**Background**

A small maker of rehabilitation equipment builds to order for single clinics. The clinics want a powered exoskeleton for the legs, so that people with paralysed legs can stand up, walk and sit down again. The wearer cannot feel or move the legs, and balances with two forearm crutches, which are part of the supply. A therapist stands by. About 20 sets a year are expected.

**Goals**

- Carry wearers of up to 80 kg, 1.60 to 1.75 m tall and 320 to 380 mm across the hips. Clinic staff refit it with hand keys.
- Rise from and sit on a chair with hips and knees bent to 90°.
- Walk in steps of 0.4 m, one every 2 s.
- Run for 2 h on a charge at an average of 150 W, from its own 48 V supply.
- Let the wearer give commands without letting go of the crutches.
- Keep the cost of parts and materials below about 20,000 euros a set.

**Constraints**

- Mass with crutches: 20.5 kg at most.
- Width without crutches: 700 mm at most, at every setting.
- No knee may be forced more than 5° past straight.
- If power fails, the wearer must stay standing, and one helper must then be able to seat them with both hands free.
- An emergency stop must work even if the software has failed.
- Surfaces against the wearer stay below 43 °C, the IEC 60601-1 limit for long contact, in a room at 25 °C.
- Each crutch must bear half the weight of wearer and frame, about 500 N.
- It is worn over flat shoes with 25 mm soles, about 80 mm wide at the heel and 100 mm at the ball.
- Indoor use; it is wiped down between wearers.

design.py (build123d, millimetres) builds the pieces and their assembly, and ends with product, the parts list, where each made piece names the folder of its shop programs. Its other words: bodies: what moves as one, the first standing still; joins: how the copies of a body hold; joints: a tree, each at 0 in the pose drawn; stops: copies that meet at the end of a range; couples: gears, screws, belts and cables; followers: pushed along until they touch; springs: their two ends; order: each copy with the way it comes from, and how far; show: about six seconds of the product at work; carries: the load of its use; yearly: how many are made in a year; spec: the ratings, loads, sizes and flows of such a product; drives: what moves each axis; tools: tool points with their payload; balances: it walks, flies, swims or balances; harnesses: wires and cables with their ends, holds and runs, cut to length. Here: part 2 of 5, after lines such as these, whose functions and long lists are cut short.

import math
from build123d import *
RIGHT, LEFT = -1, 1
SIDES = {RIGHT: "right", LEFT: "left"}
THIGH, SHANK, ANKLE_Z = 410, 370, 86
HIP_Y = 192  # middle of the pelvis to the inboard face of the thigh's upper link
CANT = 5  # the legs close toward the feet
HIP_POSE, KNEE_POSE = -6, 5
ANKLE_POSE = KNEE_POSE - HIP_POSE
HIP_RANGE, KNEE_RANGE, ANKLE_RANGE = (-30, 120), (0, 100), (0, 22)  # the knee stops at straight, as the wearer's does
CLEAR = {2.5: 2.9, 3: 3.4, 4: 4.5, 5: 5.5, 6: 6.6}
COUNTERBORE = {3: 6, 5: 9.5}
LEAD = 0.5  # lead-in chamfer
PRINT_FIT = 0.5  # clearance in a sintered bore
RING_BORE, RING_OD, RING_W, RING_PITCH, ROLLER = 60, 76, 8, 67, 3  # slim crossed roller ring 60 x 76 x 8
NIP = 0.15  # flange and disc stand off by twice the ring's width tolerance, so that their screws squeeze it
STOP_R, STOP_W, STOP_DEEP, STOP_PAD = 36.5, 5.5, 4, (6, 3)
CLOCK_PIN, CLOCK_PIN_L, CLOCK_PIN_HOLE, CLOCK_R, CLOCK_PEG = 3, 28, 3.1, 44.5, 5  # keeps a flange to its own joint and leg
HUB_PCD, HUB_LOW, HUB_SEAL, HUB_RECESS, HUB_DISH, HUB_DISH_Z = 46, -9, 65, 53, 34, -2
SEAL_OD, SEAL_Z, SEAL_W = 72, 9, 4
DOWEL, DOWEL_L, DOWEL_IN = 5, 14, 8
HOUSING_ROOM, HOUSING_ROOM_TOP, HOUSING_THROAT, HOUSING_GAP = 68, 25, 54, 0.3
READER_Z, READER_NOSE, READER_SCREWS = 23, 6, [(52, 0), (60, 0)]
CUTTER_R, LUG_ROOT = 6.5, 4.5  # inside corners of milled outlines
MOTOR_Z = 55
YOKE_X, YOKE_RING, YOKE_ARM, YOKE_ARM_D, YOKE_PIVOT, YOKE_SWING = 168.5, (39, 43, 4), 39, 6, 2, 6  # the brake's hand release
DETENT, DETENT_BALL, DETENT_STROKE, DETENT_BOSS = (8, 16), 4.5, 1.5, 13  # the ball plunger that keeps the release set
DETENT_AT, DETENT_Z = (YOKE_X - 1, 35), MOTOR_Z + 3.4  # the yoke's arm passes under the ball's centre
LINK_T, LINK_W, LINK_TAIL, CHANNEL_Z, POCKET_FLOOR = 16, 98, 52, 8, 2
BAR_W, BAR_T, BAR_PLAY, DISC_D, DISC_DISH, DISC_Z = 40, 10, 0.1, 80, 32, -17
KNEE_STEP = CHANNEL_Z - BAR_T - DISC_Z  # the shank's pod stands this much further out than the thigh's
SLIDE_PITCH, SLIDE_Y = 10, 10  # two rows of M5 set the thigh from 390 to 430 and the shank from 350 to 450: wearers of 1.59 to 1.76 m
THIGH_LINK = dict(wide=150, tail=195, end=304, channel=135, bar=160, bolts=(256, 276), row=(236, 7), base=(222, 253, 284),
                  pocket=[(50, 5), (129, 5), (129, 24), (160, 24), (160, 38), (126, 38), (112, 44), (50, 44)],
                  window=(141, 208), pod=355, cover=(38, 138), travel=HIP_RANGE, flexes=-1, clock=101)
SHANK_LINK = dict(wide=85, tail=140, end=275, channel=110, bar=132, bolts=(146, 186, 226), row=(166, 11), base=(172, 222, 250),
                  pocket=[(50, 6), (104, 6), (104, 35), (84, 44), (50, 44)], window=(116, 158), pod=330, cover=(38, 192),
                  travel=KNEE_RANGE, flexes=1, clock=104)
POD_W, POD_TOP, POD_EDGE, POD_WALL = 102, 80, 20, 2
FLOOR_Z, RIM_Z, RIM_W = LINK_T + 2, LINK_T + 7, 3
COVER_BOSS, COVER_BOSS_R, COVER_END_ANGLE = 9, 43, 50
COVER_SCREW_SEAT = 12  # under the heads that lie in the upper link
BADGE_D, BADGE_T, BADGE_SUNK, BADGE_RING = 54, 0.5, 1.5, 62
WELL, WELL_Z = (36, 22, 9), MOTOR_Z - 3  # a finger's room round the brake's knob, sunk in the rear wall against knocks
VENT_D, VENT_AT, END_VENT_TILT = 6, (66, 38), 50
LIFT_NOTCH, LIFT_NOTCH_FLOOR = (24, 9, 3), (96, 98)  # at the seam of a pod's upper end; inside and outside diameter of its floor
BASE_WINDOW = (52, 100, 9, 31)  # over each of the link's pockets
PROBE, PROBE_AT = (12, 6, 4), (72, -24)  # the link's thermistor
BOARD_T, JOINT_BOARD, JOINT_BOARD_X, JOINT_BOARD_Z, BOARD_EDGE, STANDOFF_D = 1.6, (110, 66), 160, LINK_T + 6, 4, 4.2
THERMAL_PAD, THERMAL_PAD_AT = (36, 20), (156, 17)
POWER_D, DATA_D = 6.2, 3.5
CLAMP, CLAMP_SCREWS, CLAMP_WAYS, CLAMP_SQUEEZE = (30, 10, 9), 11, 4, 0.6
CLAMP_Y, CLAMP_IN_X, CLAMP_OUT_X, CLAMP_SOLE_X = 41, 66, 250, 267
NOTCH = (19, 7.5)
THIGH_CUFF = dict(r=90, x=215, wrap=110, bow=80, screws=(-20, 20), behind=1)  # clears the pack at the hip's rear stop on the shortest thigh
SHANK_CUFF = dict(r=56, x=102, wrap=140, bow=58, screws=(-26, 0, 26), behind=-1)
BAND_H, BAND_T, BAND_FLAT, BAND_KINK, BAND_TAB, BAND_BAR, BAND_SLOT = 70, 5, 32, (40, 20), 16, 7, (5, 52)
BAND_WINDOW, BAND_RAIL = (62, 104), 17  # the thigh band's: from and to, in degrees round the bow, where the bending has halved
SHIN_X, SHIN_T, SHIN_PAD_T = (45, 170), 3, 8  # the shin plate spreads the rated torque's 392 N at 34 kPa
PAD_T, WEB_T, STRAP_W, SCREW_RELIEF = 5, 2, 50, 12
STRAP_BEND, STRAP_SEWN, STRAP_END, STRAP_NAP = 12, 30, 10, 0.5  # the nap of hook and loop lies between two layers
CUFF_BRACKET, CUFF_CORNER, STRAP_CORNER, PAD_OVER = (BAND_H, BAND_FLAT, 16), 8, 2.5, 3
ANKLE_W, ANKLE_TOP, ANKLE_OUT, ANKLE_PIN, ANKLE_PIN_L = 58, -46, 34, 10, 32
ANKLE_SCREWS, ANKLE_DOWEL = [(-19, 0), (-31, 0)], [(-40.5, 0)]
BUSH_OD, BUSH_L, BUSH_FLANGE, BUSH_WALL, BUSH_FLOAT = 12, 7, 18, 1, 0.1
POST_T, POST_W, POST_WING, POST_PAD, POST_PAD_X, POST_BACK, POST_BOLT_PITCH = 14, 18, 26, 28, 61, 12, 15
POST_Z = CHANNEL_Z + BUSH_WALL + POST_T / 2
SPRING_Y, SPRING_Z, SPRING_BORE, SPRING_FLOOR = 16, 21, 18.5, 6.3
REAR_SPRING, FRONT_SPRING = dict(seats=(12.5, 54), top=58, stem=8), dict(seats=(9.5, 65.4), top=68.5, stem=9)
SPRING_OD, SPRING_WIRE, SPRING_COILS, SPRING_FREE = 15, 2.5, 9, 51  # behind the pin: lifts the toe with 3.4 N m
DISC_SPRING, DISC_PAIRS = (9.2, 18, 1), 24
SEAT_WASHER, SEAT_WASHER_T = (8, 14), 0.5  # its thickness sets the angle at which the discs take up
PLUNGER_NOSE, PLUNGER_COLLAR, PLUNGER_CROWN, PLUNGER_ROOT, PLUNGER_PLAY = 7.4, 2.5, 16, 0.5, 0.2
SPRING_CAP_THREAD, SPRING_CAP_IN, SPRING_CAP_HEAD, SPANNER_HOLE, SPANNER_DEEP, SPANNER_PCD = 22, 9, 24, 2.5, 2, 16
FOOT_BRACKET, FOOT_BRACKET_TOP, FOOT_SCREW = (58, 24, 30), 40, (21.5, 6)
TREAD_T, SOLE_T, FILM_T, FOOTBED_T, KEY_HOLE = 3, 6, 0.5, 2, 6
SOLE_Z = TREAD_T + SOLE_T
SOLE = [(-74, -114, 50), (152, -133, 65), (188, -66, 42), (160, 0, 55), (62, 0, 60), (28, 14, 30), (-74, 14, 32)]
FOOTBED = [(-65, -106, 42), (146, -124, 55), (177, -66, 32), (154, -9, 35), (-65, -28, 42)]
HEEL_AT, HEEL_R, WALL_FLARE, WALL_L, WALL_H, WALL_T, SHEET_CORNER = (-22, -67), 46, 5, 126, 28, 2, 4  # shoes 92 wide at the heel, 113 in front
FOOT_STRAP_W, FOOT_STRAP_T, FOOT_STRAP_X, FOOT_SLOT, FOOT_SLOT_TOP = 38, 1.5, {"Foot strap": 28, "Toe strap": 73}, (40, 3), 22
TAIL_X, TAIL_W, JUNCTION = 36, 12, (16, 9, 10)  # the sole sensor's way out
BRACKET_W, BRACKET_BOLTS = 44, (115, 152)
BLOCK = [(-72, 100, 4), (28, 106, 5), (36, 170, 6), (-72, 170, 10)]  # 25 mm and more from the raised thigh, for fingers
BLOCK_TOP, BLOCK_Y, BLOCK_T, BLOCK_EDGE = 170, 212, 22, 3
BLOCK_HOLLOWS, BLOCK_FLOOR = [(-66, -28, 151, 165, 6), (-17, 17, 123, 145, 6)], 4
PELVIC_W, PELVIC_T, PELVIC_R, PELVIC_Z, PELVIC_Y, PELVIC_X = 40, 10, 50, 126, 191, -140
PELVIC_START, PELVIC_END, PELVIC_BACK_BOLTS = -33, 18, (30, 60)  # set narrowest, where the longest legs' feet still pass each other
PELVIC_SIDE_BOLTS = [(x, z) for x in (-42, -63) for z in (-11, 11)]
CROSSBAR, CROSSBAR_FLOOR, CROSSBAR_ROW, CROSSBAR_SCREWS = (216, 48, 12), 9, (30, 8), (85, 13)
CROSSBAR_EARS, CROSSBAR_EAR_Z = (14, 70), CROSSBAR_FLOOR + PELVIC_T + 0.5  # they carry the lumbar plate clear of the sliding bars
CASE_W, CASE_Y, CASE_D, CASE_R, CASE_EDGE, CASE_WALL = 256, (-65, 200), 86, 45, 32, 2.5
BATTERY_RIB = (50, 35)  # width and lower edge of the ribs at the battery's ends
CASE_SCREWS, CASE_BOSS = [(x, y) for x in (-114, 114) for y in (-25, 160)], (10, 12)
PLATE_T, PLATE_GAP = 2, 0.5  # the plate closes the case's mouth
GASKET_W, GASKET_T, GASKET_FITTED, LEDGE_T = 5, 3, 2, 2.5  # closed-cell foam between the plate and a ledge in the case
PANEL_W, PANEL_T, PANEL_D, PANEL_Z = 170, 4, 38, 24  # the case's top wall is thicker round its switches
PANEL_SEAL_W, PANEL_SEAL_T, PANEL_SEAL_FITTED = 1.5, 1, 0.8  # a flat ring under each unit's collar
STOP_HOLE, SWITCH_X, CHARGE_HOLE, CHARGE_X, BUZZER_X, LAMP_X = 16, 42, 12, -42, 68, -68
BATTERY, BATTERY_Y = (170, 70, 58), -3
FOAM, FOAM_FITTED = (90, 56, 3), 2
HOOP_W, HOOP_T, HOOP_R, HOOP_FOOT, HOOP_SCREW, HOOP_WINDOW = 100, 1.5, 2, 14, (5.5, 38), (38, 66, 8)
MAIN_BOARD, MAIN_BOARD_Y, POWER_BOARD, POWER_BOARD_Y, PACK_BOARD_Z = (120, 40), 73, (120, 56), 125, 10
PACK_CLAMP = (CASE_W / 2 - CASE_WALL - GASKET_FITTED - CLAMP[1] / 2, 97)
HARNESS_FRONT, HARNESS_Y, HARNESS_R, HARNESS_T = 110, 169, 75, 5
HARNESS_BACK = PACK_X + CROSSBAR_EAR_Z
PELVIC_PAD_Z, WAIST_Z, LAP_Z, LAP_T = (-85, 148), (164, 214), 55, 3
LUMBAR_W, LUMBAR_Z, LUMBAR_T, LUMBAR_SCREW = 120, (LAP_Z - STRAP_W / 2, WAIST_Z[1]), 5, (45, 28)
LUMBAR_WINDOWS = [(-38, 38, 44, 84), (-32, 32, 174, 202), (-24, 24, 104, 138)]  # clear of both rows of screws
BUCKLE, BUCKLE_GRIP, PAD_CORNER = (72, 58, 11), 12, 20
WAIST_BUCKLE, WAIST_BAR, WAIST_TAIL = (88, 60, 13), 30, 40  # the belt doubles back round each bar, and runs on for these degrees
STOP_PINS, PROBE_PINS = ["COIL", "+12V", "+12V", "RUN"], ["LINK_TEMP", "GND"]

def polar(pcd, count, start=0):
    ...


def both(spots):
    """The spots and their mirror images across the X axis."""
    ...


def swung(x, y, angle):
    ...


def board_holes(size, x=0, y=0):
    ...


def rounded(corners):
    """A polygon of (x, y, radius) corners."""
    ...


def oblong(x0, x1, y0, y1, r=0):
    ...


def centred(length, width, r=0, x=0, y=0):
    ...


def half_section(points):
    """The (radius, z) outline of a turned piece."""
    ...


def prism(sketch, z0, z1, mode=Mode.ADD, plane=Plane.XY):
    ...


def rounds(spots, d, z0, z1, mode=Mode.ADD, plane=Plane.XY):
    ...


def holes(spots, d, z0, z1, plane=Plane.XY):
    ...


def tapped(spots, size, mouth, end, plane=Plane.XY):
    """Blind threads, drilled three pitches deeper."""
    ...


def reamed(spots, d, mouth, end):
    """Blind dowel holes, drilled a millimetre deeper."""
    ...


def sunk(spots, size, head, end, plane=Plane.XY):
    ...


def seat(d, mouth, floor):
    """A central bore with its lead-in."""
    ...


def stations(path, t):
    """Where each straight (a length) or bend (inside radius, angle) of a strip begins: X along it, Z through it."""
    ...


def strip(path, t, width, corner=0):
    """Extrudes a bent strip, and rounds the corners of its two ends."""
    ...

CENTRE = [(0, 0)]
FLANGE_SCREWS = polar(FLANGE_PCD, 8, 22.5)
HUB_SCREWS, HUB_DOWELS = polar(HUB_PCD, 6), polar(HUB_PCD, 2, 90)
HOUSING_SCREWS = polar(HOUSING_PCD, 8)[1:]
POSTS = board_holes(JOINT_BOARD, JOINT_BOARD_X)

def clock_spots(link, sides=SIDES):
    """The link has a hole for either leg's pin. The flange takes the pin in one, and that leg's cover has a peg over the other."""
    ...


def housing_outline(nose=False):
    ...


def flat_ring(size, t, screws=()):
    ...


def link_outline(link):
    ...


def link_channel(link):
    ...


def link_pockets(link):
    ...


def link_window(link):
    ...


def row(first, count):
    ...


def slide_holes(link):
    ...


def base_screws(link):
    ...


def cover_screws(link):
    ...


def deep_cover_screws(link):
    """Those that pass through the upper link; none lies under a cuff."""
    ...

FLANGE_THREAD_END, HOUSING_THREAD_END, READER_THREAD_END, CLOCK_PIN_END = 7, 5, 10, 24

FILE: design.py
def upper_link(link, cuff_screws=()):
    with BuildPart() as plate:
        prism(link_outline(link), 0, LINK_T)
        seat(RING_OD, 0, RING_W)
        seat(SEAL_OD, LINK_T, RING_W)
        prism(link_channel(link), 0, CHANNEL_Z, Mode.SUBTRACT)
        for pocket in link_pockets(link):
            prism(pocket, POCKET_FLOOR, LINK_T, Mode.SUBTRACT)
        prism(link_window(link), CHANNEL_Z, LINK_T, Mode.SUBTRACT)
        tapped(FLANGE_SCREWS, 3, 0, FLANGE_THREAD_END)
        holes(clock_spots(link), CLOCK_PIN, 0, LINK_T)
        tapped(HOUSING_SCREWS, 4, LINK_T, HOUSING_THREAD_END)
        tapped(READER_SCREWS, 3, LINK_T, READER_THREAD_END)
        holes(slide_holes(link), 5, CHANNEL_Z, LINK_T)
        holes(base_screws(link), 4, CHANNEL_Z, LINK_T)
        holes(deep_cover_screws(link), CLEAR[3], 0, LINK_T)
        holes(deep_cover_screws(link), COUNTERBORE[3], 0, COVER_SCREW_SEAT)
        if cuff_screws:
            holes(cuff_screws, 5, 0, LINK_T)
    return plate.part


def cuff_screws(cuff, x=0):
    return [(cuff["x"] - x + along, 0) for along in cuff["screws"]]


SHANK_CUFF_TAPS = [(x, y) for x, y in cuff_screws(SHANK_CUFF) if x < SHANK_LINK["channel"]]  # the screw over the slide ends in the bracket


def make_upper_thigh_link():
    return upper_link(THIGH_LINK)


def make_upper_shank_link():
    return upper_link(SHANK_LINK, SHANK_CUFF_TAPS)


def strut_outline(head, width, length, blend):
    with BuildSketch() as outline:
        Circle(head / 2)
        add(rounded([(-length, -width / 2, 7), (0, -width / 2, 0), (0, width / 2, 0), (-length, width / 2, 7)]))
        fillet([v for v in outline.vertices() if abs(math.hypot(v.X, v.Y) - head / 2) < 0.01 and v.X < 0], blend)
    return outline.sketch


DISC_SEAT, DISC_FLOOR = DISC_Z + 5, DISC_Z + POCKET_FLOOR  # under the heads of the hub screws, and of the dish between them


def joint_disc(outline):
    """The round end of the link above a joint: piloted, dowelled and bolted to the output hub."""
    prism(outline, DISC_Z, DISC_Z + BAR_T)
    seat(RING_BORE, DISC_Z + BAR_T, HUB_LOW - NIP)
    holes(CENTRE, DISC_DISH, DISC_FLOOR, HUB_LOW)
    holes(HUB_SCREWS, CLEAR[5], DISC_Z, HUB_LOW)
    holes(HUB_SCREWS, COUNTERBORE[5], DISC_Z, DISC_SEAT)
    holes(HUB_DOWELS + [(-STOP_R, 0)], DOWEL, DISC_Z, DISC_Z + BAR_T)


THIGH_BOLTS = both([(x - THIGH, SLIDE_Y) for x in THIGH_LINK["bolts"]])
SHANK_HOLES = both([(x - SHANK, SLIDE_Y) for x in SHANK_LINK["bolts"]])
SHANK_BOLTS = SHANK_HOLES[2:]  # the lower four serve up to 410, the upper four from 390 on
HIP_BOLTS = [(-x, 0) for x in BRACKET_BOLTS]
THIGH_STRUT = (DISC_D, BAR_W, THIGH - THIGH_LINK["bar"], 15)
SHANK_STRUT = (ANKLE_W, BAR_W, SHANK - SHANK_LINK["bar"], 300)
HIP_STRUT = (DISC_D, BRACKET_W, BLOCK_TOP, 15)


def make_lower_thigh_link():
    with BuildPart() as link:
        joint_disc(strut_outline(*THIGH_STRUT))
        sunk(THIGH_BOLTS, 5, DISC_Z, DISC_Z + BAR_T)
        holes(cuff_screws(THIGH_CUFF, THIGH), 5, DISC_Z, DISC_Z + BAR_T)
    return link.part


def make_hip_bracket():
    with BuildPart() as bracket:
        joint_disc(strut_outline(*HIP_STRUT))
        sunk(HIP_BOLTS, 6, DISC_Z, DISC_Z + BAR_T)
    return bracket.part


def make_lower_shank_link():
    with BuildPart() as link:
        prism(strut_outline(*SHANK_STRUT), CHANNEL_Z - BAR_T, CHANNEL_Z)
        sunk(SHANK_HOLES, 5, CHANNEL_Z - BAR_T, CHANNEL_Z)
        sunk(ANKLE_SCREWS, 5, CHANNEL_Z - BAR_T, CHANNEL_Z)
        holes(ANKLE_DOWEL, DOWEL, CHANNEL_Z - BAR_T, CHANNEL_Z)
        seat(ANKLE_PIN, CHANNEL_Z, CHANNEL_Z - BAR_T)
    return link.part


def pod_outline(link, inset=0):
    r = POD_W / 2 - inset
    return oblong(-r, link["pod"] - POD_W + r, -r, r, r)


def clamp_place(x, side):
    """A cable clamp on a pod's side wall: the cables leave along its Y."""
    return Pos(x, side * CLAMP_Y, RIM_Z) * Rot(0, 0, 90 - 90 * side)


SOLE_CLAMP = Pos(CLAMP_SOLE_X, 0, RIM_Z) * Rot(0, 0, -90)


def clamp_places(link, sides=(-1, 1)):
    onward = [clamp_place(CLAMP_OUT_X, side) for side in sides] if link is THIGH_LINK else [SOLE_CLAMP]
    return [clamp_place(CLAMP_IN_X, side) for side in sides] + onward


def clamp_screws(places):
    return [tuple((place * Pos(x, 0, 0)).position)[:2] for place in places for x in (-CLAMP_SCREWS, CLAMP_SCREWS)]


def base_tray(link):
    """The hollow of a pod base, with lands left for the cable clamps."""
    with BuildSketch() as tray:
        wall = pod_outline(link, RIM_W)
        add(wall)
        for place in clamp_places(link):
            add(Pos(0, 0, -RIM_Z) * place * oblong(-CLAMP[0] / 2, CLAMP[0] / 2, -CLAMP[1] / 2, 20, 2), mode=Mode.SUBTRACT)
        fillet([v for v in tray.vertices() if wall.outer_wire().distance_to(v) < 0.01
                and min(v.distance_to(w) for w in wall.vertices()) > 0.01], 3.5)
    return tray.sketch


def base_opening():
    with BuildSketch() as opening:
        add(housing_outline())
        offset(amount=HOUSING_GAP)
    return opening.sketch


def base_windows():
    x0, x1, y0, y1 = BASE_WINDOW
    return [oblong(x0, x1, side * y0, side * y1, CUTTER_R) for side in SIDES]


def pod_base(link):
    with BuildPart() as base:
        prism(pod_outline(link), LINK_T, RIM_Z)
        prism(base_tray(link), FLOOR_Z, RIM_Z, Mode.SUBTRACT)
        holes(POSTS, STANDOFF_D, LINK_T, FLOOR_Z)
        for opening in (base_opening(), *base_windows()):
            prism(opening, LINK_T, FLOOR_Z, Mode.SUBTRACT)
        holes(base_screws(link), CLEAR[4], LINK_T, FLOOR_Z)
        holes(READER_SCREWS + cover_screws(link) + clock_spots(link), CLEAR[3], LINK_T, FLOOR_Z)
        holes(clamp_screws(clamp_places(link)), 3, LINK_T, RIM_Z)
    return base.part


def make_thigh_pod_base():
    return pod_base(THIGH_LINK)


def make_shank_pod_base():
    return pod_base(SHANK_LINK)


WELL_FLOOR = YOKE_ARM + 1 + POD_WALL
KNOB_TRAVEL = WELL_FLOOR * math.tan(math.radians(YOKE_SWING))
WELL_X = YOKE_X - KNOB_TRAVEL / 2
END_VENT = Pos(SHANK_LINK["pod"] - POD_W / 2 - POD_EDGE, 0, POD_TOP - POD_EDGE) * Rot(0, END_VENT_TILT, 0) * Pos(0, 0, POD_EDGE)


def pod_body(link, inset):
    length, width, corner = WELL
    with BuildPart() as body:
        prism(pod_outline(link, inset), RIM_Z, POD_TOP - inset)
        fillet(body.edges().group_by(Axis.Z)[-1], POD_EDGE - inset)
        prism(centred(width + 2 * inset, length + 2 * inset, corner + inset, WELL_Z, WELL_X), WELL_FLOOR - inset, POD_W, Mode.SUBTRACT, Plane.ZX)
    return body.part


def pod_room(link):
    """The hollow of a cover, less the detent's boss and the floor of the notch."""
    (width, high, _), inside = LIFT_NOTCH, LIFT_NOTCH_FLOOR[0]
    with BuildSketch() as floor:
        add(oblong(-POD_W / 2, 0, -width / 2 - POD_WALL, width / 2 + POD_WALL))
        Circle(inside / 2, mode=Mode.SUBTRACT)
    with BuildPart() as room:
        add(pod_body(link, POD_WALL))
        holes([DETENT_AT], DETENT_BOSS, DETENT_Z, POD_TOP)
        prism(floor.sketch, RIM_Z, RIM_Z + high + POD_WALL, Mode.SUBTRACT)
    return room.part


def lift_notch():
    width, high, corner = LIFT_NOTCH
    with BuildPart() as notch:
        prism(centred(width, 2 * high, corner, y=RIM_Z), -POD_W, 0, plane=Plane.YZ)
        holes(CENTRE, LIFT_NOTCH_FLOOR[1], RIM_Z - high, RIM_Z + high)
    return notch.part


def pod_cover(link):
    """The cover of a left pod: +Y is its rear side."""
    slot = YOKE_ARM_D + 2 * PRINT_FIT
    with BuildPart() as cover:
        add(pod_body(link, 0))
        add(pod_room(link), mode=Mode.SUBTRACT)
        holes([DETENT_AT], DETENT[0] + 0.2, DETENT_Z, DETENT_Z + DETENT[1])
        add(lift_notch(), mode=Mode.SUBTRACT)
        prism(Rot(0, 0, RIGHT * link["clock"]) * oblong(CLOCK_R, POD_W / 2 - 1, -1.5, 1.5), RIM_Z + 0.5, RIM_Z + 12)
        rounds(clock_spots(link, [RIGHT]), CLOCK_PEG, FLOOR_Z + PRINT_FIT, RIM_Z + 12)
        prism(centred(slot, slot + KNOB_TRAVEL, slot / 2, MOTOR_Z, WELL_X), YOKE_ARM, WELL_FLOOR, Mode.SUBTRACT, Plane.ZX)
        for x, y in cover_screws(link):  # a rib ties each boss to the wall
            toward = math.degrees(math.atan2(y, max(x - link["pod"] + POD_W, 0)))
            prism(Pos(x, y) * Rot(0, 0, toward) * oblong(0, POD_W / 2 - COVER_BOSS_R - 1, -3, 3), RIM_Z + 0.5, RIM_Z + 12)
        rounds(cover_screws(link), COVER_BOSS, FLOOR_Z, RIM_Z + 12)
        holes(cover_screws(link), 4, FLOOR_Z, FLOOR_Z + 8)
        for place in clamp_places(link, [1]):
            prism(oblong(-NOTCH[0] / 2, NOTCH[0] / 2, -NOTCH[1], NOTCH[1], 3), -15, 0, Mode.SUBTRACT, Plane(place * Plane.XZ.location))
        rounds(CENTRE, BADGE_RING + POD_WALL, POD_TOP - POD_WALL - 1, POD_TOP - POD_WALL + 0.5)
        revolve(half_section([(0, POD_TOP), (0, POD_TOP - BADGE_SUNK), (BADGE_D / 2 + 0.3, POD_TOP - BADGE_SUNK), (BADGE_RING / 2 - 0.2, POD_TOP)]),
                Axis.Z, mode=Mode.SUBTRACT)
        holes([VENT_AT], VENT_D, POD_W / 2 - POD_WALL - 1, POD_W / 2, Plane.XZ)
        if link is SHANK_LINK:
            holes(CENTRE, VENT_D, -POD_WALL - 1, 1, Plane(END_VENT))
    return cover.part


def other_hand(left, plane):
    with BuildPart() as right:
        add(left)
        mirror(about=plane, mode=Mode.REPLACE)
    return right.part


def make_left_thigh_cover():
    return pod_cover(THIGH_LINK)


def make_right_thigh_cover():
    return other_hand(pod_cover(THIGH_LINK), Plane.XZ)


def make_left_shank_cover():
    return pod_cover(SHANK_LINK)


def make_right_shank_cover():
    return other_hand(pod_cover(SHANK_LINK), Plane.XZ)


def make_badge_disc():
    with BuildPart() as disc:
        rounds(CENTRE, BADGE_D, 0, BADGE_T)
    return disc.part


def make_vent():
    with BuildPart() as vent:
        rounds(CENTRE, VENT_D + 4, 0, 2)
        fillet(vent.edges().sort_by(Axis.Z)[-1], 1.5)
        rounds(CENTRE, VENT_D, -4, 0)
        holes(CENTRE, VENT_D - 2, -4, 0.5)
    return vent.part


def make_end_vent():
    return make_vent()


def make_ball_plunger():
    with BuildPart() as body:
        rounds(CENTRE, DETENT[0], 0, DETENT[1])
        chamfer(body.edges().filter_by(GeomType.CIRCLE), LEAD)
        holes(CENTRE, DETENT_BALL + 0.1, 0, DETENT_BALL)
    return body.part


def make_plunger_ball():
    with BuildPart() as ball:
        Sphere(DETENT_BALL / 2)
    return ball.part


def make_link_thermistor():
    with BuildPart() as probe:
        prism(centred(*PROBE[:2], 1), 0, PROBE[2])
    return probe.part


def clamp_ways():
    return [centred(d, 2 * (d - CLAMP_SQUEEZE), d / 2, x) for x, d in ((CLAMP_WAYS, POWER_D), (-CLAMP_WAYS, DATA_D))]


def make_cable_clamp():
    with BuildPart() as clamp:
        prism(centred(*CLAMP[:2], 2), 0, CLAMP[2])
        for way in clamp_ways():
            prism(way, -CLAMP[1], CLAMP[1], Mode.SUBTRACT, Plane.XZ)
        holes(clamp_screws([Location()]), CLEAR[3], 0, CLAMP[2])
    return clamp.part


def bare_board(size, spots, d=3.2):
    with BuildPart() as board:
        prism(centred(*size), 0, BOARD_T)
        holes(spots, d, 0, BOARD_T)
    return board.part


def make_joint_board():
    return bare_board(JOINT_BOARD, board_holes(JOINT_BOARD))


def make_thermal_pad():
    with BuildPart() as pad:
        prism(centred(*THERMAL_PAD, 1), 0, JOINT_BOARD_Z - FLOOR_Z)
    return pad.part


# Cuffs

def cuff_path(cuff, inset=0, tab=BAND_TAB):
    """From the strap's tab, over the flat that is screwed to the link, round the limb."""
    return [tab, (BAND_KINK[0] - inset, BAND_KINK[1]), BAND_FLAT, (cuff["r"] - inset, cuff["wrap"]), tab]


def pad_path(cuff):
    """The shank's ends where the shin plate begins."""
    path = cuff_path(cuff, PAD_T, PAD_OVER)
    return path if cuff is THIGH_CUFF else [*path[:2], BAND_FLAT - PAD_OVER]


def shin_path(inset):
    return [PAD_OVER, *cuff_path(SHANK_CUFF, inset, PAD_OVER)[3:]]


SHIN_H, SHIN_PLATE_PATH, SHIN_PAD_PATH = SHIN_X[1] - SHIN_X[0], shin_path(SHIN_T), shin_path(SHIN_T + SHIN_PAD_T)


def cuff_holes(cuff):
    return [(BAND_FLAT / 2, along) for along in cuff["screws"]]


def band_slot(x):
    return centred(*BAND_SLOT, 1, x)


BAND_SLOT_X, STRAP_BACK = BAND_BAR + BAND_SLOT[0] / 2, BAND_BAR + 0.5


def strap_place(cuff):
    """Where the strap comes out of the slot in the band's tip."""
    return stations(cuff_path(cuff), BAND_T)[-1] * Pos(-BAND_BAR, 0, BAND_T)


def strap_end(turn):
    """Where the strap turns to a slot: the bend, the way back round the bar, and how much sooner the layer on top bends."""
    lag = (BAND_T - STRAP_NAP) / math.sin(math.radians(turn))
    run = STRAP_BACK + lag * math.cos(math.radians(turn))
    return [(STRAP_BEND, turn), run], [(BAND_T / 2, -180), STRAP_BACK, (STRAP_BEND + WEB_T + STRAP_NAP, -turn)], lag


def strap_path(cuff):
    """A sewn loop round the bar of the tip, across the limb, through the tab's slot and back on to itself."""
    (tip, sewn, _), (tab, closed, lag), bow = strap_end(180 - cuff["wrap"]), strap_end(90 - BAND_KINK[1]), cuff["bow"]
    reached = strap_place(cuff) * stations([*tip[::-1], (bow, 90), *tab], WEB_T)[-1]
    flat = Plane(stations(cuff_path(cuff), BAND_T)[2])
    rest = flat.to_local_coords(reached.position) - flat.to_local_coords(Vector(BAND_BAR, 0, BAND_T))
    return [STRAP_SEWN, *(tip + sewn)[::-1], rest.X, (bow, 90), rest.Z, *tab, *closed, rest.Z + lag, (bow + WEB_T + STRAP_NAP, -75), STRAP_END]


def band_window(cuff):
    """Cut in the flat, so its ends stand square to the bow."""
    (first, last), r, half = BAND_WINDOW, cuff["r"] + BAND_T, BAND_H / 2 - BAND_RAIL
    with BuildPart() as window:
        revolve(stations([(cuff["r"], first)], BAND_T)[1] * (Plane.YZ * oblong(-half, half, -1, BAND_T + 1)), Axis((0, 0, r), (0, -1, 0)), last - first)
        fillet(window.edges().group_by(SortBy.LENGTH)[0], CUFF_CORNER)
    return window.part


def cuff_band(cuff):
    at = stations(cuff_path(cuff), BAND_T)
    with BuildPart() as band:
        strip(cuff_path(cuff), BAND_T, BAND_H, CUFF_CORNER)
        holes(cuff_holes(cuff), CLEAR[5], 0, BAND_T, Plane(at[2]))
        for end, x in ((at[0], BAND_SLOT_X), (at[-1], -BAND_SLOT_X)):
            prism(band_slot(x), 0, BAND_T, Mode.SUBTRACT, Plane(end))
        if cuff is THIGH_CUFF:
            add(at[3] * band_window(cuff), mode=Mode.SUBTRACT)
    return band.part


def cuff_pad(cuff):
    with BuildPart() as pad:
        strip(pad_path(cuff), PAD_T, BAND_H + 2 * PAD_OVER, STRAP_CORNER)
        holes(cuff_holes(cuff), SCREW_RELIEF, 0, PAD_T, Plane(stations(pad_path(cuff), PAD_T)[2]))
    return pad.part


def leg_strap(cuff):
    with BuildPart() as strap:
        strip(strap_path(cuff), WEB_T, STRAP_W, STRAP_CORNER)
    return strap.part


def make_thigh_band():
    return cuff_band(THIGH_CUFF)


def make_shank_band():
    return cuff_band(SHANK_CUFF)


def make_thigh_pad():
    return cuff_pad(THIGH_CUFF)


def make_shank_pad():
    return cuff_pad(SHANK_CUFF)


def make_thigh_strap():
    return leg_strap(THIGH_CUFF)


def make_shank_strap():
    return leg_strap(SHANK_CUFF)


def make_shin_plate():
    with BuildPart() as plate:
        strip(SHIN_PLATE_PATH, SHIN_T, SHIN_H, STRAP_CORNER)
    return plate.part


def make_shin_pad():
    with BuildPart() as pad:
        strip(SHIN_PAD_PATH, SHIN_PAD_T, SHIN_H + 2 * PAD_OVER, STRAP_CORNER)
    return pad.part


*CUFF_BRACKET_HOLES, CUFF_BRACKET_TAP = cuff_screws(SHANK_CUFF, SHANK_CUFF["x"])
CUFF_BRACKET_WINDOW, CUFF_BRACKET_STEP = (14, 22, 6, -13), CUFF_BRACKET[2] + CHANNEL_Z - BAR_T - 0.5


def cuff_bracket_outline():
    return centred(*CUFF_BRACKET[:2], 5)


def cuff_bracket_relief():
    """The lower link slides under it."""
    return oblong(SHANK_LINK["channel"] - SHANK_CUFF["x"], BAND_H / 2 + 8, -BAND_FLAT / 2 - 8, BAND_FLAT / 2 + 8, CUTTER_R)


def make_cuff_bracket():
    with BuildPart() as bracket:
        prism(cuff_bracket_outline(), 0, CUFF_BRACKET[2])
        prism(centred(*CUFF_BRACKET_WINDOW), 0, CUFF_BRACKET[2], Mode.SUBTRACT)
        prism(cuff_bracket_relief(), CUFF_BRACKET_STEP, CUFF_BRACKET[2], Mode.SUBTRACT)
        holes(CUFF_BRACKET_HOLES, CLEAR[5], 0, CUFF_BRACKET[2])
        holes([CUFF_BRACKET_TAP], 5, 0, CUFF_BRACKET_STEP)
    return bracket.part


# Ankle and foot

FITTING_FLOOR = 2 * POST_Z - CHANNEL_Z + BUSH_FLOAT
FITTING_EDGE, FITTING_THREAD_END, FITTING_NICHE, NOSE_HOLE = 5, CHANNEL_Z + 11, (10.5, 12.5), 8.5
SPRING_BORES = [(side * SPRING_Y, SPRING_Z) for side in SIDES]  # alike, so that the fitting suits either leg
SPRING_THREAD_END, ANKLE_SWING = ANKLE_TOP + SPRING_CAP_IN + 2, (ANKLE_RANGE[1] - ANKLE_RANGE[0]) / 2


def fitting_outline(top=ANKLE_TOP):
    r = ANKLE_W / 2
    return rounded([(top, -r, 0), (r, -r, r), (r, r, r), (top, r, 0)])


def fitting_room():
    """Room for the post's head; its wings land flat on the two slopes of the roof, which are the ankle's stops."""
    (high, half), slope, beyond = FITTING_NICHE, math.tan(math.radians(ANKLE_SWING)), ANKLE_W / 2 + 8
    side = [(-high, half, CUTTER_R), (-half * slope, half, 0.5), (-beyond * slope, beyond, CUTTER_R), (beyond - 6, beyond, CUTTER_R)]
    return rounded([(x, -y, r) for x, y, r in side] + side[::-1])


def make_ankle_fitting():
    with BuildPart() as fitting:
        prism(fitting_outline(), CHANNEL_Z, ANKLE_OUT)
        chamfer(fitting.edges().group_by(Axis.Z)[-1].sort_by(Axis.X)[1:], FITTING_EDGE)
        prism(fitting_room(), CHANNEL_Z, FITTING_FLOOR, Mode.SUBTRACT)
        seat(ANKLE_PIN, FITTING_FLOOR, ANKLE_OUT)
        tapped(ANKLE_SCREWS, 5, CHANNEL_Z, FITTING_THREAD_END)
        reamed(ANKLE_DOWEL, DOWEL, CHANNEL_Z, CHANNEL_Z + DOWEL_IN)
        tapped(SPRING_BORES, SPRING_CAP_THREAD, ANKLE_TOP, SPRING_THREAD_END, Plane.YZ)
        holes(SPRING_BORES, SPRING_BORE, ANKLE_TOP, -SPRING_FLOOR, Plane.YZ)
        holes(SPRING_BORES, NOSE_HOLE, -SPRING_FLOOR, NOSE_HOLE / 2, Plane.YZ)
    return fitting.part


def on_pad(x, y):
    """From the middle of the post's pad, which is turned to stand square on the foot."""
    return swung(POST_PAD_X + x, POST_BACK + y, -ANKLE_POSE)


def post_outline():
    """The neck runs along X, and +Y is the heel's side."""
    w, pad = POST_W / 2, POST_PAD / 2
    wing = [(0, POST_WING, 1), (5, POST_WING, 2), (15, w, CUTTER_R)]
    with BuildSketch() as outline:
        add(rounded([*[(x, -y, r) for x, y, r in wing], (36, -w, 20), (*on_pad(-pad, -pad), 5), (*on_pad(pad, -pad), 2), (*on_pad(pad, pad), 2),
                     (*on_pad(-pad, pad), 2), (42, w, 10), *wing[::-1]]))
        Circle(w)
        fillet([v for v in outline.vertices() if abs(abs(v.Y) - w) < 0.01 and abs(v.X) < 0.01], 3.2)
    return outline.sketch


POST_SQUARE = both([(side * POST_BOLT_PITCH / 2, POST_BOLT_PITCH / 2) for side in (-1, 1)])
POST_BOLTS = [on_pad(*spot) for spot in POST_SQUARE]


def make_ankle_post():
    with BuildPart() as post:
        prism(post_outline(), -POST_T / 2, POST_T / 2)
        seat(BUSH_OD, POST_T / 2, 0)
        seat(BUSH_OD, -POST_T / 2, 0)
        holes(POST_BOLTS, 6, -POST_T / 2, POST_T / 2)
    return post.part


SPRING_L, STACK_L = (spring["seats"][1] - spring["seats"][0] for spring in (REAR_SPRING, FRONT_SPRING))
COLLAR_R, CROWN_H = (SPRING_BORE - PLUNGER_PLAY) / 2, PLUNGER_CROWN - math.sqrt(PLUNGER_CROWN ** 2 - PLUNGER_NOSE ** 2 / 4)


def plunger_lift(angle):
    a = math.radians(angle)
    return (PLUNGER_CROWN + SPRING_Y * math.sin(a)) / math.cos(a) - PLUNGER_CROWN


def plunger_collar(spring):
    return spring["seats"][0] - PLUNGER_COLLAR, spring["seats"][0]


def spring_plunger(spring):
    nose, stem, (low, top), end = PLUNGER_NOSE / 2, spring["stem"] / 2, plunger_collar(spring), spring["top"]
    with BuildPart() as plunger:
        with BuildSketch(Plane.XZ) as section:
            with BuildLine():
                RadiusArc((0, 0), (nose, CROWN_H), -PLUNGER_CROWN)
                Polyline((nose, CROWN_H), (nose, low), (COLLAR_R, low), (COLLAR_R, top), (stem, top), (stem, end - LEAD),
                         (stem - LEAD, end), (0, end), (0, 0))
            make_face()
            fillet([section.vertices().sort_by_distance(root)[0] for root in ((nose, low), (stem, top))], PLUNGER_ROOT)
        revolve(axis=Axis.Z)
    return plunger.part


def make_ankle_plunger():
    return spring_plunger(REAR_SPRING)


def make_stack_plunger():
    return spring_plunger(FRONT_SPRING)


SPRING_CAP_LOW, SPRING_CAP_ROOT, SPRING_CAP_RELIEF = -ANKLE_TOP - SPRING_CAP_IN, SPRING_CAP_THREAD - 1.4, 2
SPRING_CAP_OUTSIDE = [(SPRING_CAP_ROOT / 2, SPRING_CAP_LOW), (SPRING_CAP_THREAD / 2, SPRING_CAP_LOW + 0.7), (SPRING_CAP_THREAD / 2, -ANKLE_TOP),
                      (SPRING_CAP_HEAD / 2, -ANKLE_TOP)]


def spring_cap_edge(spring):
    return [(SPRING_CAP_HEAD / 2 - 1, spring["top"]), (SPRING_CAP_HEAD / 2, spring["top"] - 1)]

def spring_cap(spring):
    root, head, shoulder, roof, top = SPRING_CAP_ROOT / 2, SPRING_CAP_HEAD / 2, -ANKLE_TOP, spring["seats"][1], spring["top"]
    with BuildPart() as cap:
        revolve(half_section([(0, SPRING_CAP_LOW), *SPRING_CAP_OUTSIDE, *spring_cap_edge(spring)[::-1], (0, top)]), Axis.Z)
        revolve(Plane.XZ * oblong(root, head, shoulder - SPRING_CAP_RELIEF, shoulder), Axis.Z, mode=Mode.SUBTRACT)
        holes(CENTRE, SPRING_BORE, SPRING_CAP_LOW, roof)
        holes(CENTRE, spring["stem"] + PLUNGER_PLAY, roof, top)
        holes(polar(SPANNER_PCD, 2), SPANNER_HOLE, top - SPANNER_DEEP, top)
    return cap.part


def make_spring_cap():
    return spring_cap(REAR_SPRING)


def make_stack_cap():
    return spring_cap(FRONT_SPRING)


def make_ankle_spring():
    return flat_ring((SPRING_OD - 2 * SPRING_WIRE, SPRING_OD), SPRING_L)


def make_disc_spring_stack():
    (bore, outside, t), pitch, land = DISC_SPRING, STACK_L / DISC_PAIRS, 0.3
    cone = pitch - 2 * t
    with BuildPart() as stack:
        add(flat_ring((bore, outside), STACK_L))
        for k in range(DISC_PAIRS + 1):
            mouth, tip = (outside / 2, bore / 2 + land) if k % 2 else (bore / 2, outside / 2 - land)
            revolve(half_section([(tip, k * pitch), (mouth, k * pitch - cone), (mouth, k * pitch + cone)]), Axis.Z, mode=Mode.SUBTRACT)
    return stack.part


def make_seat_washer():
    return flat_ring(SEAT_WASHER, SEAT_WASHER_T)


def make_ankle_bush():
    with BuildPart() as bush:
        rounds(CENTRE, BUSH_OD, BUSH_WALL - BUSH_L, 0)
        chamfer(bush.edges().sort_by(Axis.Z)[0], 0.3)
        rounds(CENTRE, BUSH_FLANGE, 0, BUSH_WALL)
        holes(CENTRE, ANKLE_PIN + 0.04, -BUSH_L, BUSH_WALL)
    return bush.part


BRACKET_OUT = (FOOT_BRACKET[1] - POST_T) / 2
BRACKET_DROP = (ANKLE_Z - SOLE_Z - BRACKET_OUT * math.sin(math.radians(CANT))) / math.cos(math.radians(CANT))
BRACKET_Y = swung(BRACKET_OUT, -BRACKET_DROP, -CANT)[0]
BRACKET_HOLES = [(y, BRACKET_DROP - POST_PAD_X - x) for x, y in POST_SQUARE]
BRACKET_TAPS, FOOT_THREAD = both([(side * FOOT_SCREW[0], FOOT_SCREW[1]) for side in (-1, 1)]), 11.5
FOOT_SCREWS = [(x - POST_BACK, y + BRACKET_Y) for x, y in BRACKET_TAPS]


def foot_bracket_outline():
    length, _, high = FOOT_BRACKET
    side = [(length / 2, -1.5, 0), (length / 2, high / 2, 6), (FOOT_BRACKET_TOP / 2, high, 3)]
    return rounded(side + [(-x, z, r) for x, z, r in side[::-1]])


def bracket_channel():
    return centred(POST_PAD + BAR_PLAY, FOOT_BRACKET[2] + 20, CUTTER_R, y=FOOT_BRACKET[2] / 2)


def make_foot_bracket():
    """The post's pad lies in a channel whose cheeks widen the bracket's base."""
    half, sole = FOOT_BRACKET[1] / 2, Plane(Rot(CANT, 0, 0))
    with BuildPart() as bracket:
        prism(foot_bracket_outline(), -half, half, plane=Plane.XZ)
        split(bisect_by=sole)
        prism(bracket_channel(), half - POST_T, half, Mode.SUBTRACT, Plane.XZ)
        sunk(BRACKET_HOLES, 6, -half, half, Plane.XZ)
        tapped(BRACKET_TAPS, 5, 0, FOOT_THREAD, sole)
    return bracket.part


def make_left_foot_plate():
    with BuildPart() as plate:
        prism(rounded(SOLE), 0, SOLE_T)
        sunk(FOOT_SCREWS, 5, 0, SOLE_T)
    return plate.part


def make_right_foot_plate():
    return other_hand(make_left_foot_plate(), Plane.XZ)


def make_tread():
    with BuildPart() as tread:
        prism(rounded(SOLE), -TREAD_T / 2, TREAD_T / 2)
        holes(FOOT_SCREWS, KEY_HOLE, -TREAD_T, TREAD_T)  # a key reaches the bracket's screws
    return tread.part


def make_footbed():
    with BuildPart() as bed:
        prism(rounded(FOOTBED), -FOOTBED_T / 2, FOOTBED_T / 2)
    return bed.part


def wall_half(x):
    """From the foot's centre line to the middle of the flared wall."""
    flare = math.radians(WALL_FLARE)
    return (HEEL_R + WALL_T / 2) / math.cos(flare) + (x - HEEL_AT[0]) * math.tan(flare)


JUNCTION_Y = HEEL_AT[1] + wall_half(TAIL_X) + 5 + JUNCTION[1] / 2


def make_sole_sensor():
    with BuildPart() as film:
        prism(rounded(FOOTBED), -FILM_T / 2, FILM_T / 2)
        prism(oblong(TAIL_X - TAIL_W / 2, TAIL_X + TAIL_W / 2, HEEL_AT[1], JUNCTION_Y + JUNCTION[1] / 2), -FILM_T / 2, FILM_T / 2)
    return film.part


def make_sole_junction():
    with BuildPart() as block:
        prism(centred(*JUNCTION[:2], 2), 0, JUNCTION[2])
    return block.part


HEEL_PATH = [WALL_L, (HEEL_R, 180 - 2 * WALL_FLARE), WALL_L]


def heel_cutouts(way=1):
    """Strap slots and the sensor tail's notch in one side of the wall, from its front end."""
    flare = math.radians(WALL_FLARE)
    along = lambda x: way * (WALL_L - (x - HEEL_AT[0] + (HEEL_R + WALL_T / 2) * math.sin(flare)) / math.cos(flare))
    slots = [centred(*FOOT_SLOT, 0.9, along(x), FOOT_SLOT_TOP - FOOT_SLOT[1] / 2 - WALL_H / 2) for x in FOOT_STRAP_X.values()]
    return slots + [centred(TAIL_W + 2, 4, 1, along(TAIL_X), -WALL_H / 2)]


def make_heel_wall():
    at = stations(HEEL_PATH, WALL_T)
    with BuildPart() as wall:
        strip(HEEL_PATH, WALL_T, WALL_H, SHEET_CORNER)
        for end, way in ((at[0], 1), (at[-1], -1)):
            for cutout in heel_cutouts(way):
                prism(cutout, 0, WALL_T, Mode.SUBTRACT, Plane(end))
    return wall.part


FOOT_STRAP_LOOP, FOOT_STRAP_ARCH, FOOT_STRAP_TACK = 3, 8, 7


def foot_strap_path(name):
    """Drawn tight over the empty sole: the long tail is let out over a shoe, and closes on the strap by hook and loop."""
    span, over = 2 * (wall_half(FOOT_STRAP_X[name]) - FOOT_STRAP_ARCH) - FOOT_STRAP_T, FOOT_STRAP_ARCH + FOOT_STRAP_T + STRAP_NAP
    return [FOOT_STRAP_TACK, (FOOT_STRAP_LOOP, 180), 3, (FOOT_STRAP_ARCH, 90), span, (FOOT_STRAP_ARCH, 90), 3,
            (FOOT_STRAP_LOOP, -180), 3, (over, -90), span + 2 * FOOT_STRAP_LOOP - STRAP_NAP, (over, -90), 12]


def foot_strap(name):
    with BuildPart() as strap:
        strip(foot_strap_path(name), FOOT_STRAP_T, FOOT_STRAP_W, STRAP_CORNER)
    return strap.part


def make_foot_strap():
    return foot_strap("Foot strap")


def make_toe_strap():
    return foot_strap("Toe strap")


# Pelvis

HIP_Z = (ANKLE_Z + (THIGH * math.cos(math.radians(HIP_POSE)) + SHANK * math.cos(math.radians(ANKLE_POSE))) * math.cos(math.radians(CANT))
         + (KNEE_STEP + POST_Z) * math.sin(math.radians(CANT)))


def frame(origin, x, z):
    return Location(Plane(origin, x_dir=x, z_dir=z))


def hip_frame(side):
    return Pos(0, side * HIP_Y, HIP_Z) * Rot(-side * CANT, 0, 0) * frame((0, 0, 0), (0, 0, -1), (0, side, 0))


def block_frame(side):
    return frame((0, side * BLOCK_Y, HIP_Z), (side, 0, 0), (0, -side, 0))


BLOCK_SEAT = BLOCK_Y - PELVIC_Y - PELVIC_T / 2
BLOCK_THREAD = 9


def block_pocket():
    return oblong(BLOCK[0][0] - 20, PELVIC_START + 6, PELVIC_Z - PELVIC_W / 2 - 0.3, PELVIC_Z + PELVIC_W / 2 + 0.3, 5.5)


def make_left_hip_block():
    groove = Plane(block_frame(LEFT).inverse() * hip_frame(LEFT) * Pos(0, 0, DISC_Z + BAR_T))
    with BuildPart() as block:
        prism(rounded(BLOCK), 0, BLOCK_T)
        chamfer(block.edges().group_by(Axis.Z)[0], BLOCK_EDGE)
        prism(block_pocket(), BLOCK_SEAT, BLOCK_T, Mode.SUBTRACT)
        for hollow in BLOCK_HOLLOWS:
            prism(oblong(*hollow), BLOCK_FLOOR, BLOCK_T, Mode.SUBTRACT)
        tapped([(x, PELVIC_Z + z) for x, z in PELVIC_SIDE_BOLTS], 6, BLOCK_SEAT, BLOCK_SEAT - BLOCK_THREAD)
        prism(centred(4 * BLOCK_TOP, BRACKET_W + BAR_PLAY), -BLOCK_T, 0, Mode.SUBTRACT, groove)
        holes(HIP_BOLTS, 6, 0, BLOCK_T, groove)
    return block.part


def make_right_hip_block():
    return other_hand(make_left_hip_block(), Plane.YZ)


PELVIC_PATH = [PELVIC_START - PELVIC_X - PELVIC_R, (PELVIC_R - PELVIC_T / 2, 90), PELVIC_Y - PELVIC_R - PELVIC_END]
PELVIC_BACK = Plane(stations(PELVIC_PATH, PELVIC_T)[2])
PELVIC_SIDE_HOLES = [(PELVIC_START - x, z) for x, z in PELVIC_SIDE_BOLTS]
PELVIC_BACK_HOLES = [(PELVIC_Y - PELVIC_R - y, 0) for y in PELVIC_BACK_BOLTS]


def make_pelvic_bar():
    with BuildPart() as bar:
        strip(PELVIC_PATH, PELVIC_T, PELVIC_W)
        sunk(PELVIC_SIDE_HOLES, 6, PELVIC_T, 0)
        sunk(PELVIC_BACK_HOLES, 6, PELVIC_T, 0, PELVIC_BACK)
    return bar.part


CROSSBAR_HOLES = [(side * x, 0) for side in (-1, 1) for x, _ in row(*CROSSBAR_ROW)]
CROSSBAR_TAPS = both([(side * CROSSBAR_SCREWS[0], CROSSBAR_SCREWS[1]) for side in (-1, 1)])
EAR_TAPS, EAR_THREAD_END = both([(side * LUMBAR_SCREW[0], LUMBAR_SCREW[1]) for side in SIDES]), CROSSBAR_EAR_Z - 11


def crossbar_outline():
    (length, width, _), (ear, span) = CROSSBAR, CROSSBAR_EARS
    inner, outer = LUMBAR_SCREW[0] - ear / 2, LUMBAR_SCREW[0] + ear / 2
    quarter = [(length / 2, width / 2, 2), (outer, width / 2, CUTTER_R), (outer, span / 2, 3), (inner, span / 2, 3), (inner, width / 2, CUTTER_R)]
    half = quarter + [(-x, y, r) for x, y, r in quarter[::-1]]
    return rounded(half + [(x, -y, r) for x, y, r in half[::-1]])


def crossbar_lips():
    """Between the ears and beyond them the channel's walls are low."""
    inner, outer, half = LUMBAR_SCREW[0] - CROSSBAR_EARS[0] / 2, LUMBAR_SCREW[0] + CROSSBAR_EARS[0] / 2, CROSSBAR[1] / 2 + 8
    spans = [(CUTTER_R - inner, inner - CUTTER_R), *[(side * (outer + CUTTER_R), side * (CROSSBAR[0] / 2 + 8)) for side in SIDES]]
    return [oblong(*span, -half, half, CUTTER_R) for span in spans]


def crossbar_channel():
    return centred(CROSSBAR[0] + 20, PELVIC_W + 0.4, 9)


def make_crossbar():
    with BuildPart() as bar:
        prism(crossbar_outline(), 0, CROSSBAR_EAR_Z)
        prism(crossbar_channel(), CROSSBAR_FLOOR, CROSSBAR_EAR_Z, Mode.SUBTRACT)
        for lip in crossbar_lips():
            prism(lip, CROSSBAR[2], CROSSBAR_EAR_Z, Mode.SUBTRACT)
        tapped(EAR_TAPS, 5, CROSSBAR_EAR_Z, EAR_THREAD_END)
        holes(CROSSBAR_HOLES, 6, 0, CROSSBAR_FLOOR)
        holes(CROSSBAR_TAPS, 5, 0, CROSSBAR_FLOOR)
    return bar.part


# Back pack

HOOP_LEG = BATTERY[2] + FOAM_FITTED - 2 * HOOP_R - HOOP_T
HOOP_PATH = [HOOP_FOOT, (HOOP_R, 90), HOOP_LEG, (HOOP_R, -90), BATTERY[1] + 1 - 2 * HOOP_R, (HOOP_R, -90), HOOP_LEG, (HOOP_R, 90), HOOP_FOOT]
HOOP_SPAN = BATTERY[1] + 1 + 2 * (HOOP_FOOT + HOOP_R + HOOP_T)
HOOP_SCREWS = [(i * HOOP_SCREW[1], BATTERY_Y + k * (HOOP_SPAN / 2 - HOOP_SCREW[0])) for i in (-1, 1) for k in (-1, 1)]
PACK_CLAMPS = {side: Pos(-side * PACK_CLAMP[0], PACK_CLAMP[1], PLATE_T) * Rot(0, 0, 90) for side in SIDES}
PACK_STANDOFFS = board_holes(MAIN_BOARD, y=MAIN_BOARD_Y) + board_holes(POWER_BOARD, y=POWER_BOARD_Y)
PLATE_NUTS = HOOP_SCREWS + clamp_screws(PACK_CLAMPS.values())
PLATE_SCREWS = [(x, PELVIC_Z + y) for x, y in CROSSBAR_TAPS]
PANEL_HOLES = [*[(x, STOP_HOLE + 0.3) for x in (0, SWITCH_X, BUZZER_X, LAMP_X)], (CHARGE_X, CHARGE_HOLE + 0.3)]
PLATE_INSET, LEDGE_Z = CASE_WALL + PLATE_GAP, PLATE_T + GASKET_FITTED


def case_mouth(inset):
    return oblong(inset - CASE_W / 2, CASE_W / 2 - inset, CASE_Y[0] + inset, CASE_Y[1] - inset, CASE_EDGE - inset)


def plate_outline():
    with BuildSketch() as plate:
        add(case_mouth(PLATE_INSET))
        for spots, d in ((PLATE_SCREWS, CLEAR[5]), (CASE_SCREWS, CLEAR[3]), (PACK_STANDOFFS + PLATE_NUTS, STANDOFF_D)):
            with Locations(*spots):
                Circle(d / 2, mode=Mode.SUBTRACT)
    return plate.sketch


def make_back_plate():
    with BuildPart() as plate:
        prism(plate_outline(), 0, PLATE_T)
    return plate.part


def gasket_outline(way, inset=PLATE_INSET, play=0):
    """The rim above (1) or below (-1) the two cable clamps."""
    with BuildSketch() as rim:
        add(case_mouth(inset))
        add(case_mouth(PLATE_INSET + GASKET_W), mode=Mode.SUBTRACT)
        add(centred(CASE_W, CASE_W, y=PACK_CLAMP[1] + way * (CLAMP[0] / 2 + play + CASE_W / 2)), mode=Mode.INTERSECT)
    return rim.sketch


def gasket(way):
    with BuildPart() as seal:
        prism(gasket_outline(way), 0, GASKET_T)
    return seal.part


def make_upper_gasket():
    return gasket(1)


def make_lower_gasket():
    return gasket(-1)


def cable_seal_outline():
    with BuildSketch() as outline:
        add(centred(CLAMP[0] + 4 * PRINT_FIT, CLAMP[2] + 3, y=(CLAMP[2] + 3) / 2))
        add(clamp_ways(), mode=Mode.SUBTRACT)
    return outline.sketch


def make_cable_seal():
    """Carries the gasket on over the cables, between a clamp and the case's wall"""
    with BuildPart() as seal:
        prism(cable_seal_outline(), 0, GASKET_T)
    return seal.part


def case_body(inset):
    low, top, deep, r = CASE_Y[0] + inset, CASE_Y[1] - inset, CASE_D - inset, CASE_R - inset
    with BuildPart() as body:
        prism(rounded([(low, 0, 0), (top, 0, 0), (top, deep, r), (low, deep, r)]), inset - CASE_W / 2, CASE_W / 2 - inset, plane=Plane.YZ)
        fillet([e for face in body.faces().filter_by(Axis.X) for e in face.edges() if e.center().Z > 1], CASE_EDGE - inset)
    return body.part


def make_back_case():
    with BuildPart() as case:
        add(case_body(0))
        add(case_body(CASE_WALL), mode=Mode.SUBTRACT)
        for x, y in CASE_SCREWS:
            prism(oblong(x, math.copysign(CASE_W / 2 - 1, x), y - 3, y + 3), LEDGE_Z, PLATE_T + CASE_BOSS[1])
        rounds(CASE_SCREWS, CASE_BOSS[0], PLATE_T, PLATE_T + CASE_BOSS[1])
        for way in (-1, 1):
            prism(gasket_outline(way, 1, PRINT_FIT), LEDGE_Z, LEDGE_Z + LEDGE_T)
        prism(oblong(-PANEL_W / 2, PANEL_W / 2, CASE_Y[1] - PANEL_T, CASE_Y[1] - 1), LEDGE_Z, PANEL_D)
        for side in SIDES:
            prism(centred(CASE_WALL, BATTERY_RIB[0], 0, side * (BATTERY[0] + CASE_WALL + 2 * PRINT_FIT) / 2, BATTERY_Y), BATTERY_RIB[1], CASE_D - CASE_WALL)
        holes(CASE_SCREWS, 4, PLATE_T, PLATE_T + 8)
        for x, d in PANEL_HOLES:
            holes([(PANEL_Z, x)], d, CASE_Y[1] - PANEL_T, CASE_Y[1], Plane.ZX)
        prism(centred(NOTCH[0], 2 * (PLATE_T + NOTCH[1]), 3, PACK_CLAMP[1]), -CASE_W, CASE_W, Mode.SUBTRACT, Plane.YZ)
    return case.part


def make_battery():
    with BuildPart() as battery:
        prism(centred(*BATTERY[:2]), 0, BATTERY[2])
        fillet(battery.edges(), 4)
    return battery.part


def make_battery_hoop():
    with BuildPart() as hoop:
        strip(HOOP_PATH, HOOP_T, HOOP_W, SHEET_CORNER)
        holes(both([HOOP_SCREW, (HOOP_SPAN - HOOP_SCREW[0], HOOP_SCREW[1])]), CLEAR[3], 0, HOOP_T)
        for leg in stations(HOOP_PATH, HOOP_T)[2::4]:
            prism(centred(*HOOP_WINDOW, HOOP_LEG / 2), 0, HOOP_T, Mode.SUBTRACT, Plane(leg))
    return hoop.part


def make_battery_foam():
    with BuildPart() as foam:
        prism(centred(*FOAM[:2], SHEET_CORNER), 0, FOAM[2])
    return foam.part


def make_main_board():
    return bare_board(MAIN_BOARD, board_holes(MAIN_BOARD))


def make_power_board():
    return bare_board(POWER_BOARD, board_holes(POWER_BOARD))


def standoff(length):
    with BuildPart() as post:
        rounds(CENTRE, STANDOFF_D, 0, length)
        holes(CENTRE, 3, 0, length)
    return post.part


def make_long_standoff():
    return standoff(PACK_BOARD_Z)


def make_short_standoff():
    return standoff(JOINT_BOARD_Z - LINK_T)


STOP_DEPTH, SWITCH_DEPTH, CHARGE_DEPTH, CONTROL_DEPTH, TAB_L, TAB_PITCH = 28, 24, 6.5, 9, 4, 5
CHARGE_FRONT, STOP_TAB_PITCH = 9.5, 3.5


def panel_unit(collar, high, barrel, deep, count=2, pitch=TAB_PITCH):
    """Collar, threaded barrel and solder tabs of a unit that sits in one panel hole."""
    rounds(CENTRE, collar, 0, high)
    rounds(CENTRE, barrel, -deep, 0)
    for k in range(count):
        prism(centred(0.5, 2.8, x=(k - (count - 1) / 2) * pitch), -deep - TAB_L, -deep)


def make_stop_button():
    with BuildPart() as body:
        panel_unit(20, 5, STOP_HOLE, STOP_DEPTH, len(STOP_PINS), STOP_TAB_PITCH)
        holes(CENTRE, 13.2, 0, 5)
    return body.part


def make_stop_button_head():
    with BuildPart() as head:
        rounds(CENTRE, 30, 13, 27)
        fillet(head.edges().sort_by(Axis.Z)[-1], 7)
        rounds(CENTRE, 13.1, 4, 13)
    return head.part


def make_main_switch():
    with BuildPart() as switch:
        panel_unit(18, 2, STOP_HOLE, SWITCH_DEPTH)
        rounds(CENTRE, 12, 2, 4)
    return switch.part


def make_buzzer():
    with BuildPart() as buzzer:
        panel_unit(19, 8, STOP_HOLE, SWITCH_DEPTH)
        holes(CENTRE + polar(9, 6), 2, 4, 8)
    return buzzer.part


def make_battery_lamp():
    with BuildPart() as lamp:
        panel_unit(19, 9, STOP_HOLE, SWITCH_DEPTH)
        fillet(lamp.edges().sort_by(Axis.Z)[-1], 3)
    return lamp.part


def make_charge_socket():
    with BuildPart() as socket:
        panel_unit(CHARGE_HOLE, CHARGE_FRONT, CHARGE_HOLE, CHARGE_DEPTH)
        rounds(CENTRE, 15, -2, 0)  # GX12: the flange lies behind the panel
        holes(CENTRE, 9.6, 0, CHARGE_FRONT)
        rounds(polar(TAB_PITCH, 2), 1, 0, 6)
    return socket.part


def panel_nut(thread, flats, t):
    with BuildPart() as nut:
        with BuildSketch():
            RegularPolygon(flats / 2, 6, major_radius=False)
            Circle(thread / 2, mode=Mode.SUBTRACT)
        extrude(amount=-t)
    return nut.part


def panel_seal(hole):
    return flat_ring((hole, hole + 2 * PANEL_SEAL_W), PANEL_SEAL_T)


def make_panel_seal_m16():
    return panel_seal(STOP_HOLE)


def make_panel_seal_m12():
    return panel_seal(CHARGE_HOLE)


def make_panel_nut_m16():
    return panel_nut(STOP_HOLE, 19, 3)


def make_panel_nut_m12():
    return panel_nut(CHARGE_HOLE, 14, 2)


# Harness

HARNESS_SIDE, HARNESS_ACROSS = HARNESS_FRONT - HARNESS_BACK - 2 * HARNESS_R, 2 * (HARNESS_Y - HARNESS_R)
LUMBAR_SCREWS = [(x, PELVIC_Z + z) for x, z in EAR_TAPS]


def round_the_back(side, r):
    return [side, (r, 90), HARNESS_ACROSS, (r, 90), side]


def belt_path(end, side, r):
    return [end, (r, 90), *round_the_back(side, r), (r, 90), end]


PELVIC_PAD_PATH = round_the_back(HARNESS_SIDE - LUMBAR_T, HARNESS_R - HARNESS_T)
PELVIC_PAD_HOLES = [(HARNESS_ACROSS / 2 + y, z - sum(PELVIC_PAD_Z) / 2) for y, z in LUMBAR_SCREWS if z < PELVIC_PAD_Z[1]]
WAIST_R, WAIST_END = HARNESS_R - HARNESS_T, HARNESS_ACROSS / 2 - WAIST_BAR
WAIST_RETURN = [(WEB_T, -180), WAIST_END - (2 * WEB_T - STRAP_NAP) / math.tan(math.radians(WAIST_TAIL)),
                (WAIST_R + WEB_T + STRAP_NAP, -WAIST_TAIL), 3]
WAIST_PATH = [*WAIST_RETURN[::-1], *belt_path(WAIST_END, HARNESS_SIDE + HARNESS_T, WAIST_R), *WAIST_RETURN]
LAP_START = BUCKLE[0] / 2 - BUCKLE_GRIP
LAP_PATH = belt_path(HARNESS_ACROSS / 2 - LAP_START, HARNESS_SIDE, HARNESS_R)


def lumbar_outline():
    with BuildSketch() as plate:
        add(oblong(-LUMBAR_W / 2, LUMBAR_W / 2, *LUMBAR_Z, CUFF_CORNER))
        for window in LUMBAR_WINDOWS:
            add(oblong(*window, 12), mode=Mode.SUBTRACT)
    return plate.sketch


def make_lumbar_plate():
    """Passes the hips' torque to the trunk: the back leans on it, and waist belt and lap strap run round behind it."""
    with BuildPart() as plate:
        prism(lumbar_outline(), 0, LUMBAR_T)
        sunk(LUMBAR_SCREWS, 5, LUMBAR_T, 0)
    return plate.part


def make_pelvic_pad():
    with BuildPart() as pad:
        strip(PELVIC_PAD_PATH, HARNESS_T, PELVIC_PAD_Z[1] - PELVIC_PAD_Z[0], PAD_CORNER)
        holes(PELVIC_PAD_HOLES, SCREW_RELIEF, 0, HARNESS_T, Plane(stations(PELVIC_PAD_PATH, HARNESS_T)[2]))
    return pad.part
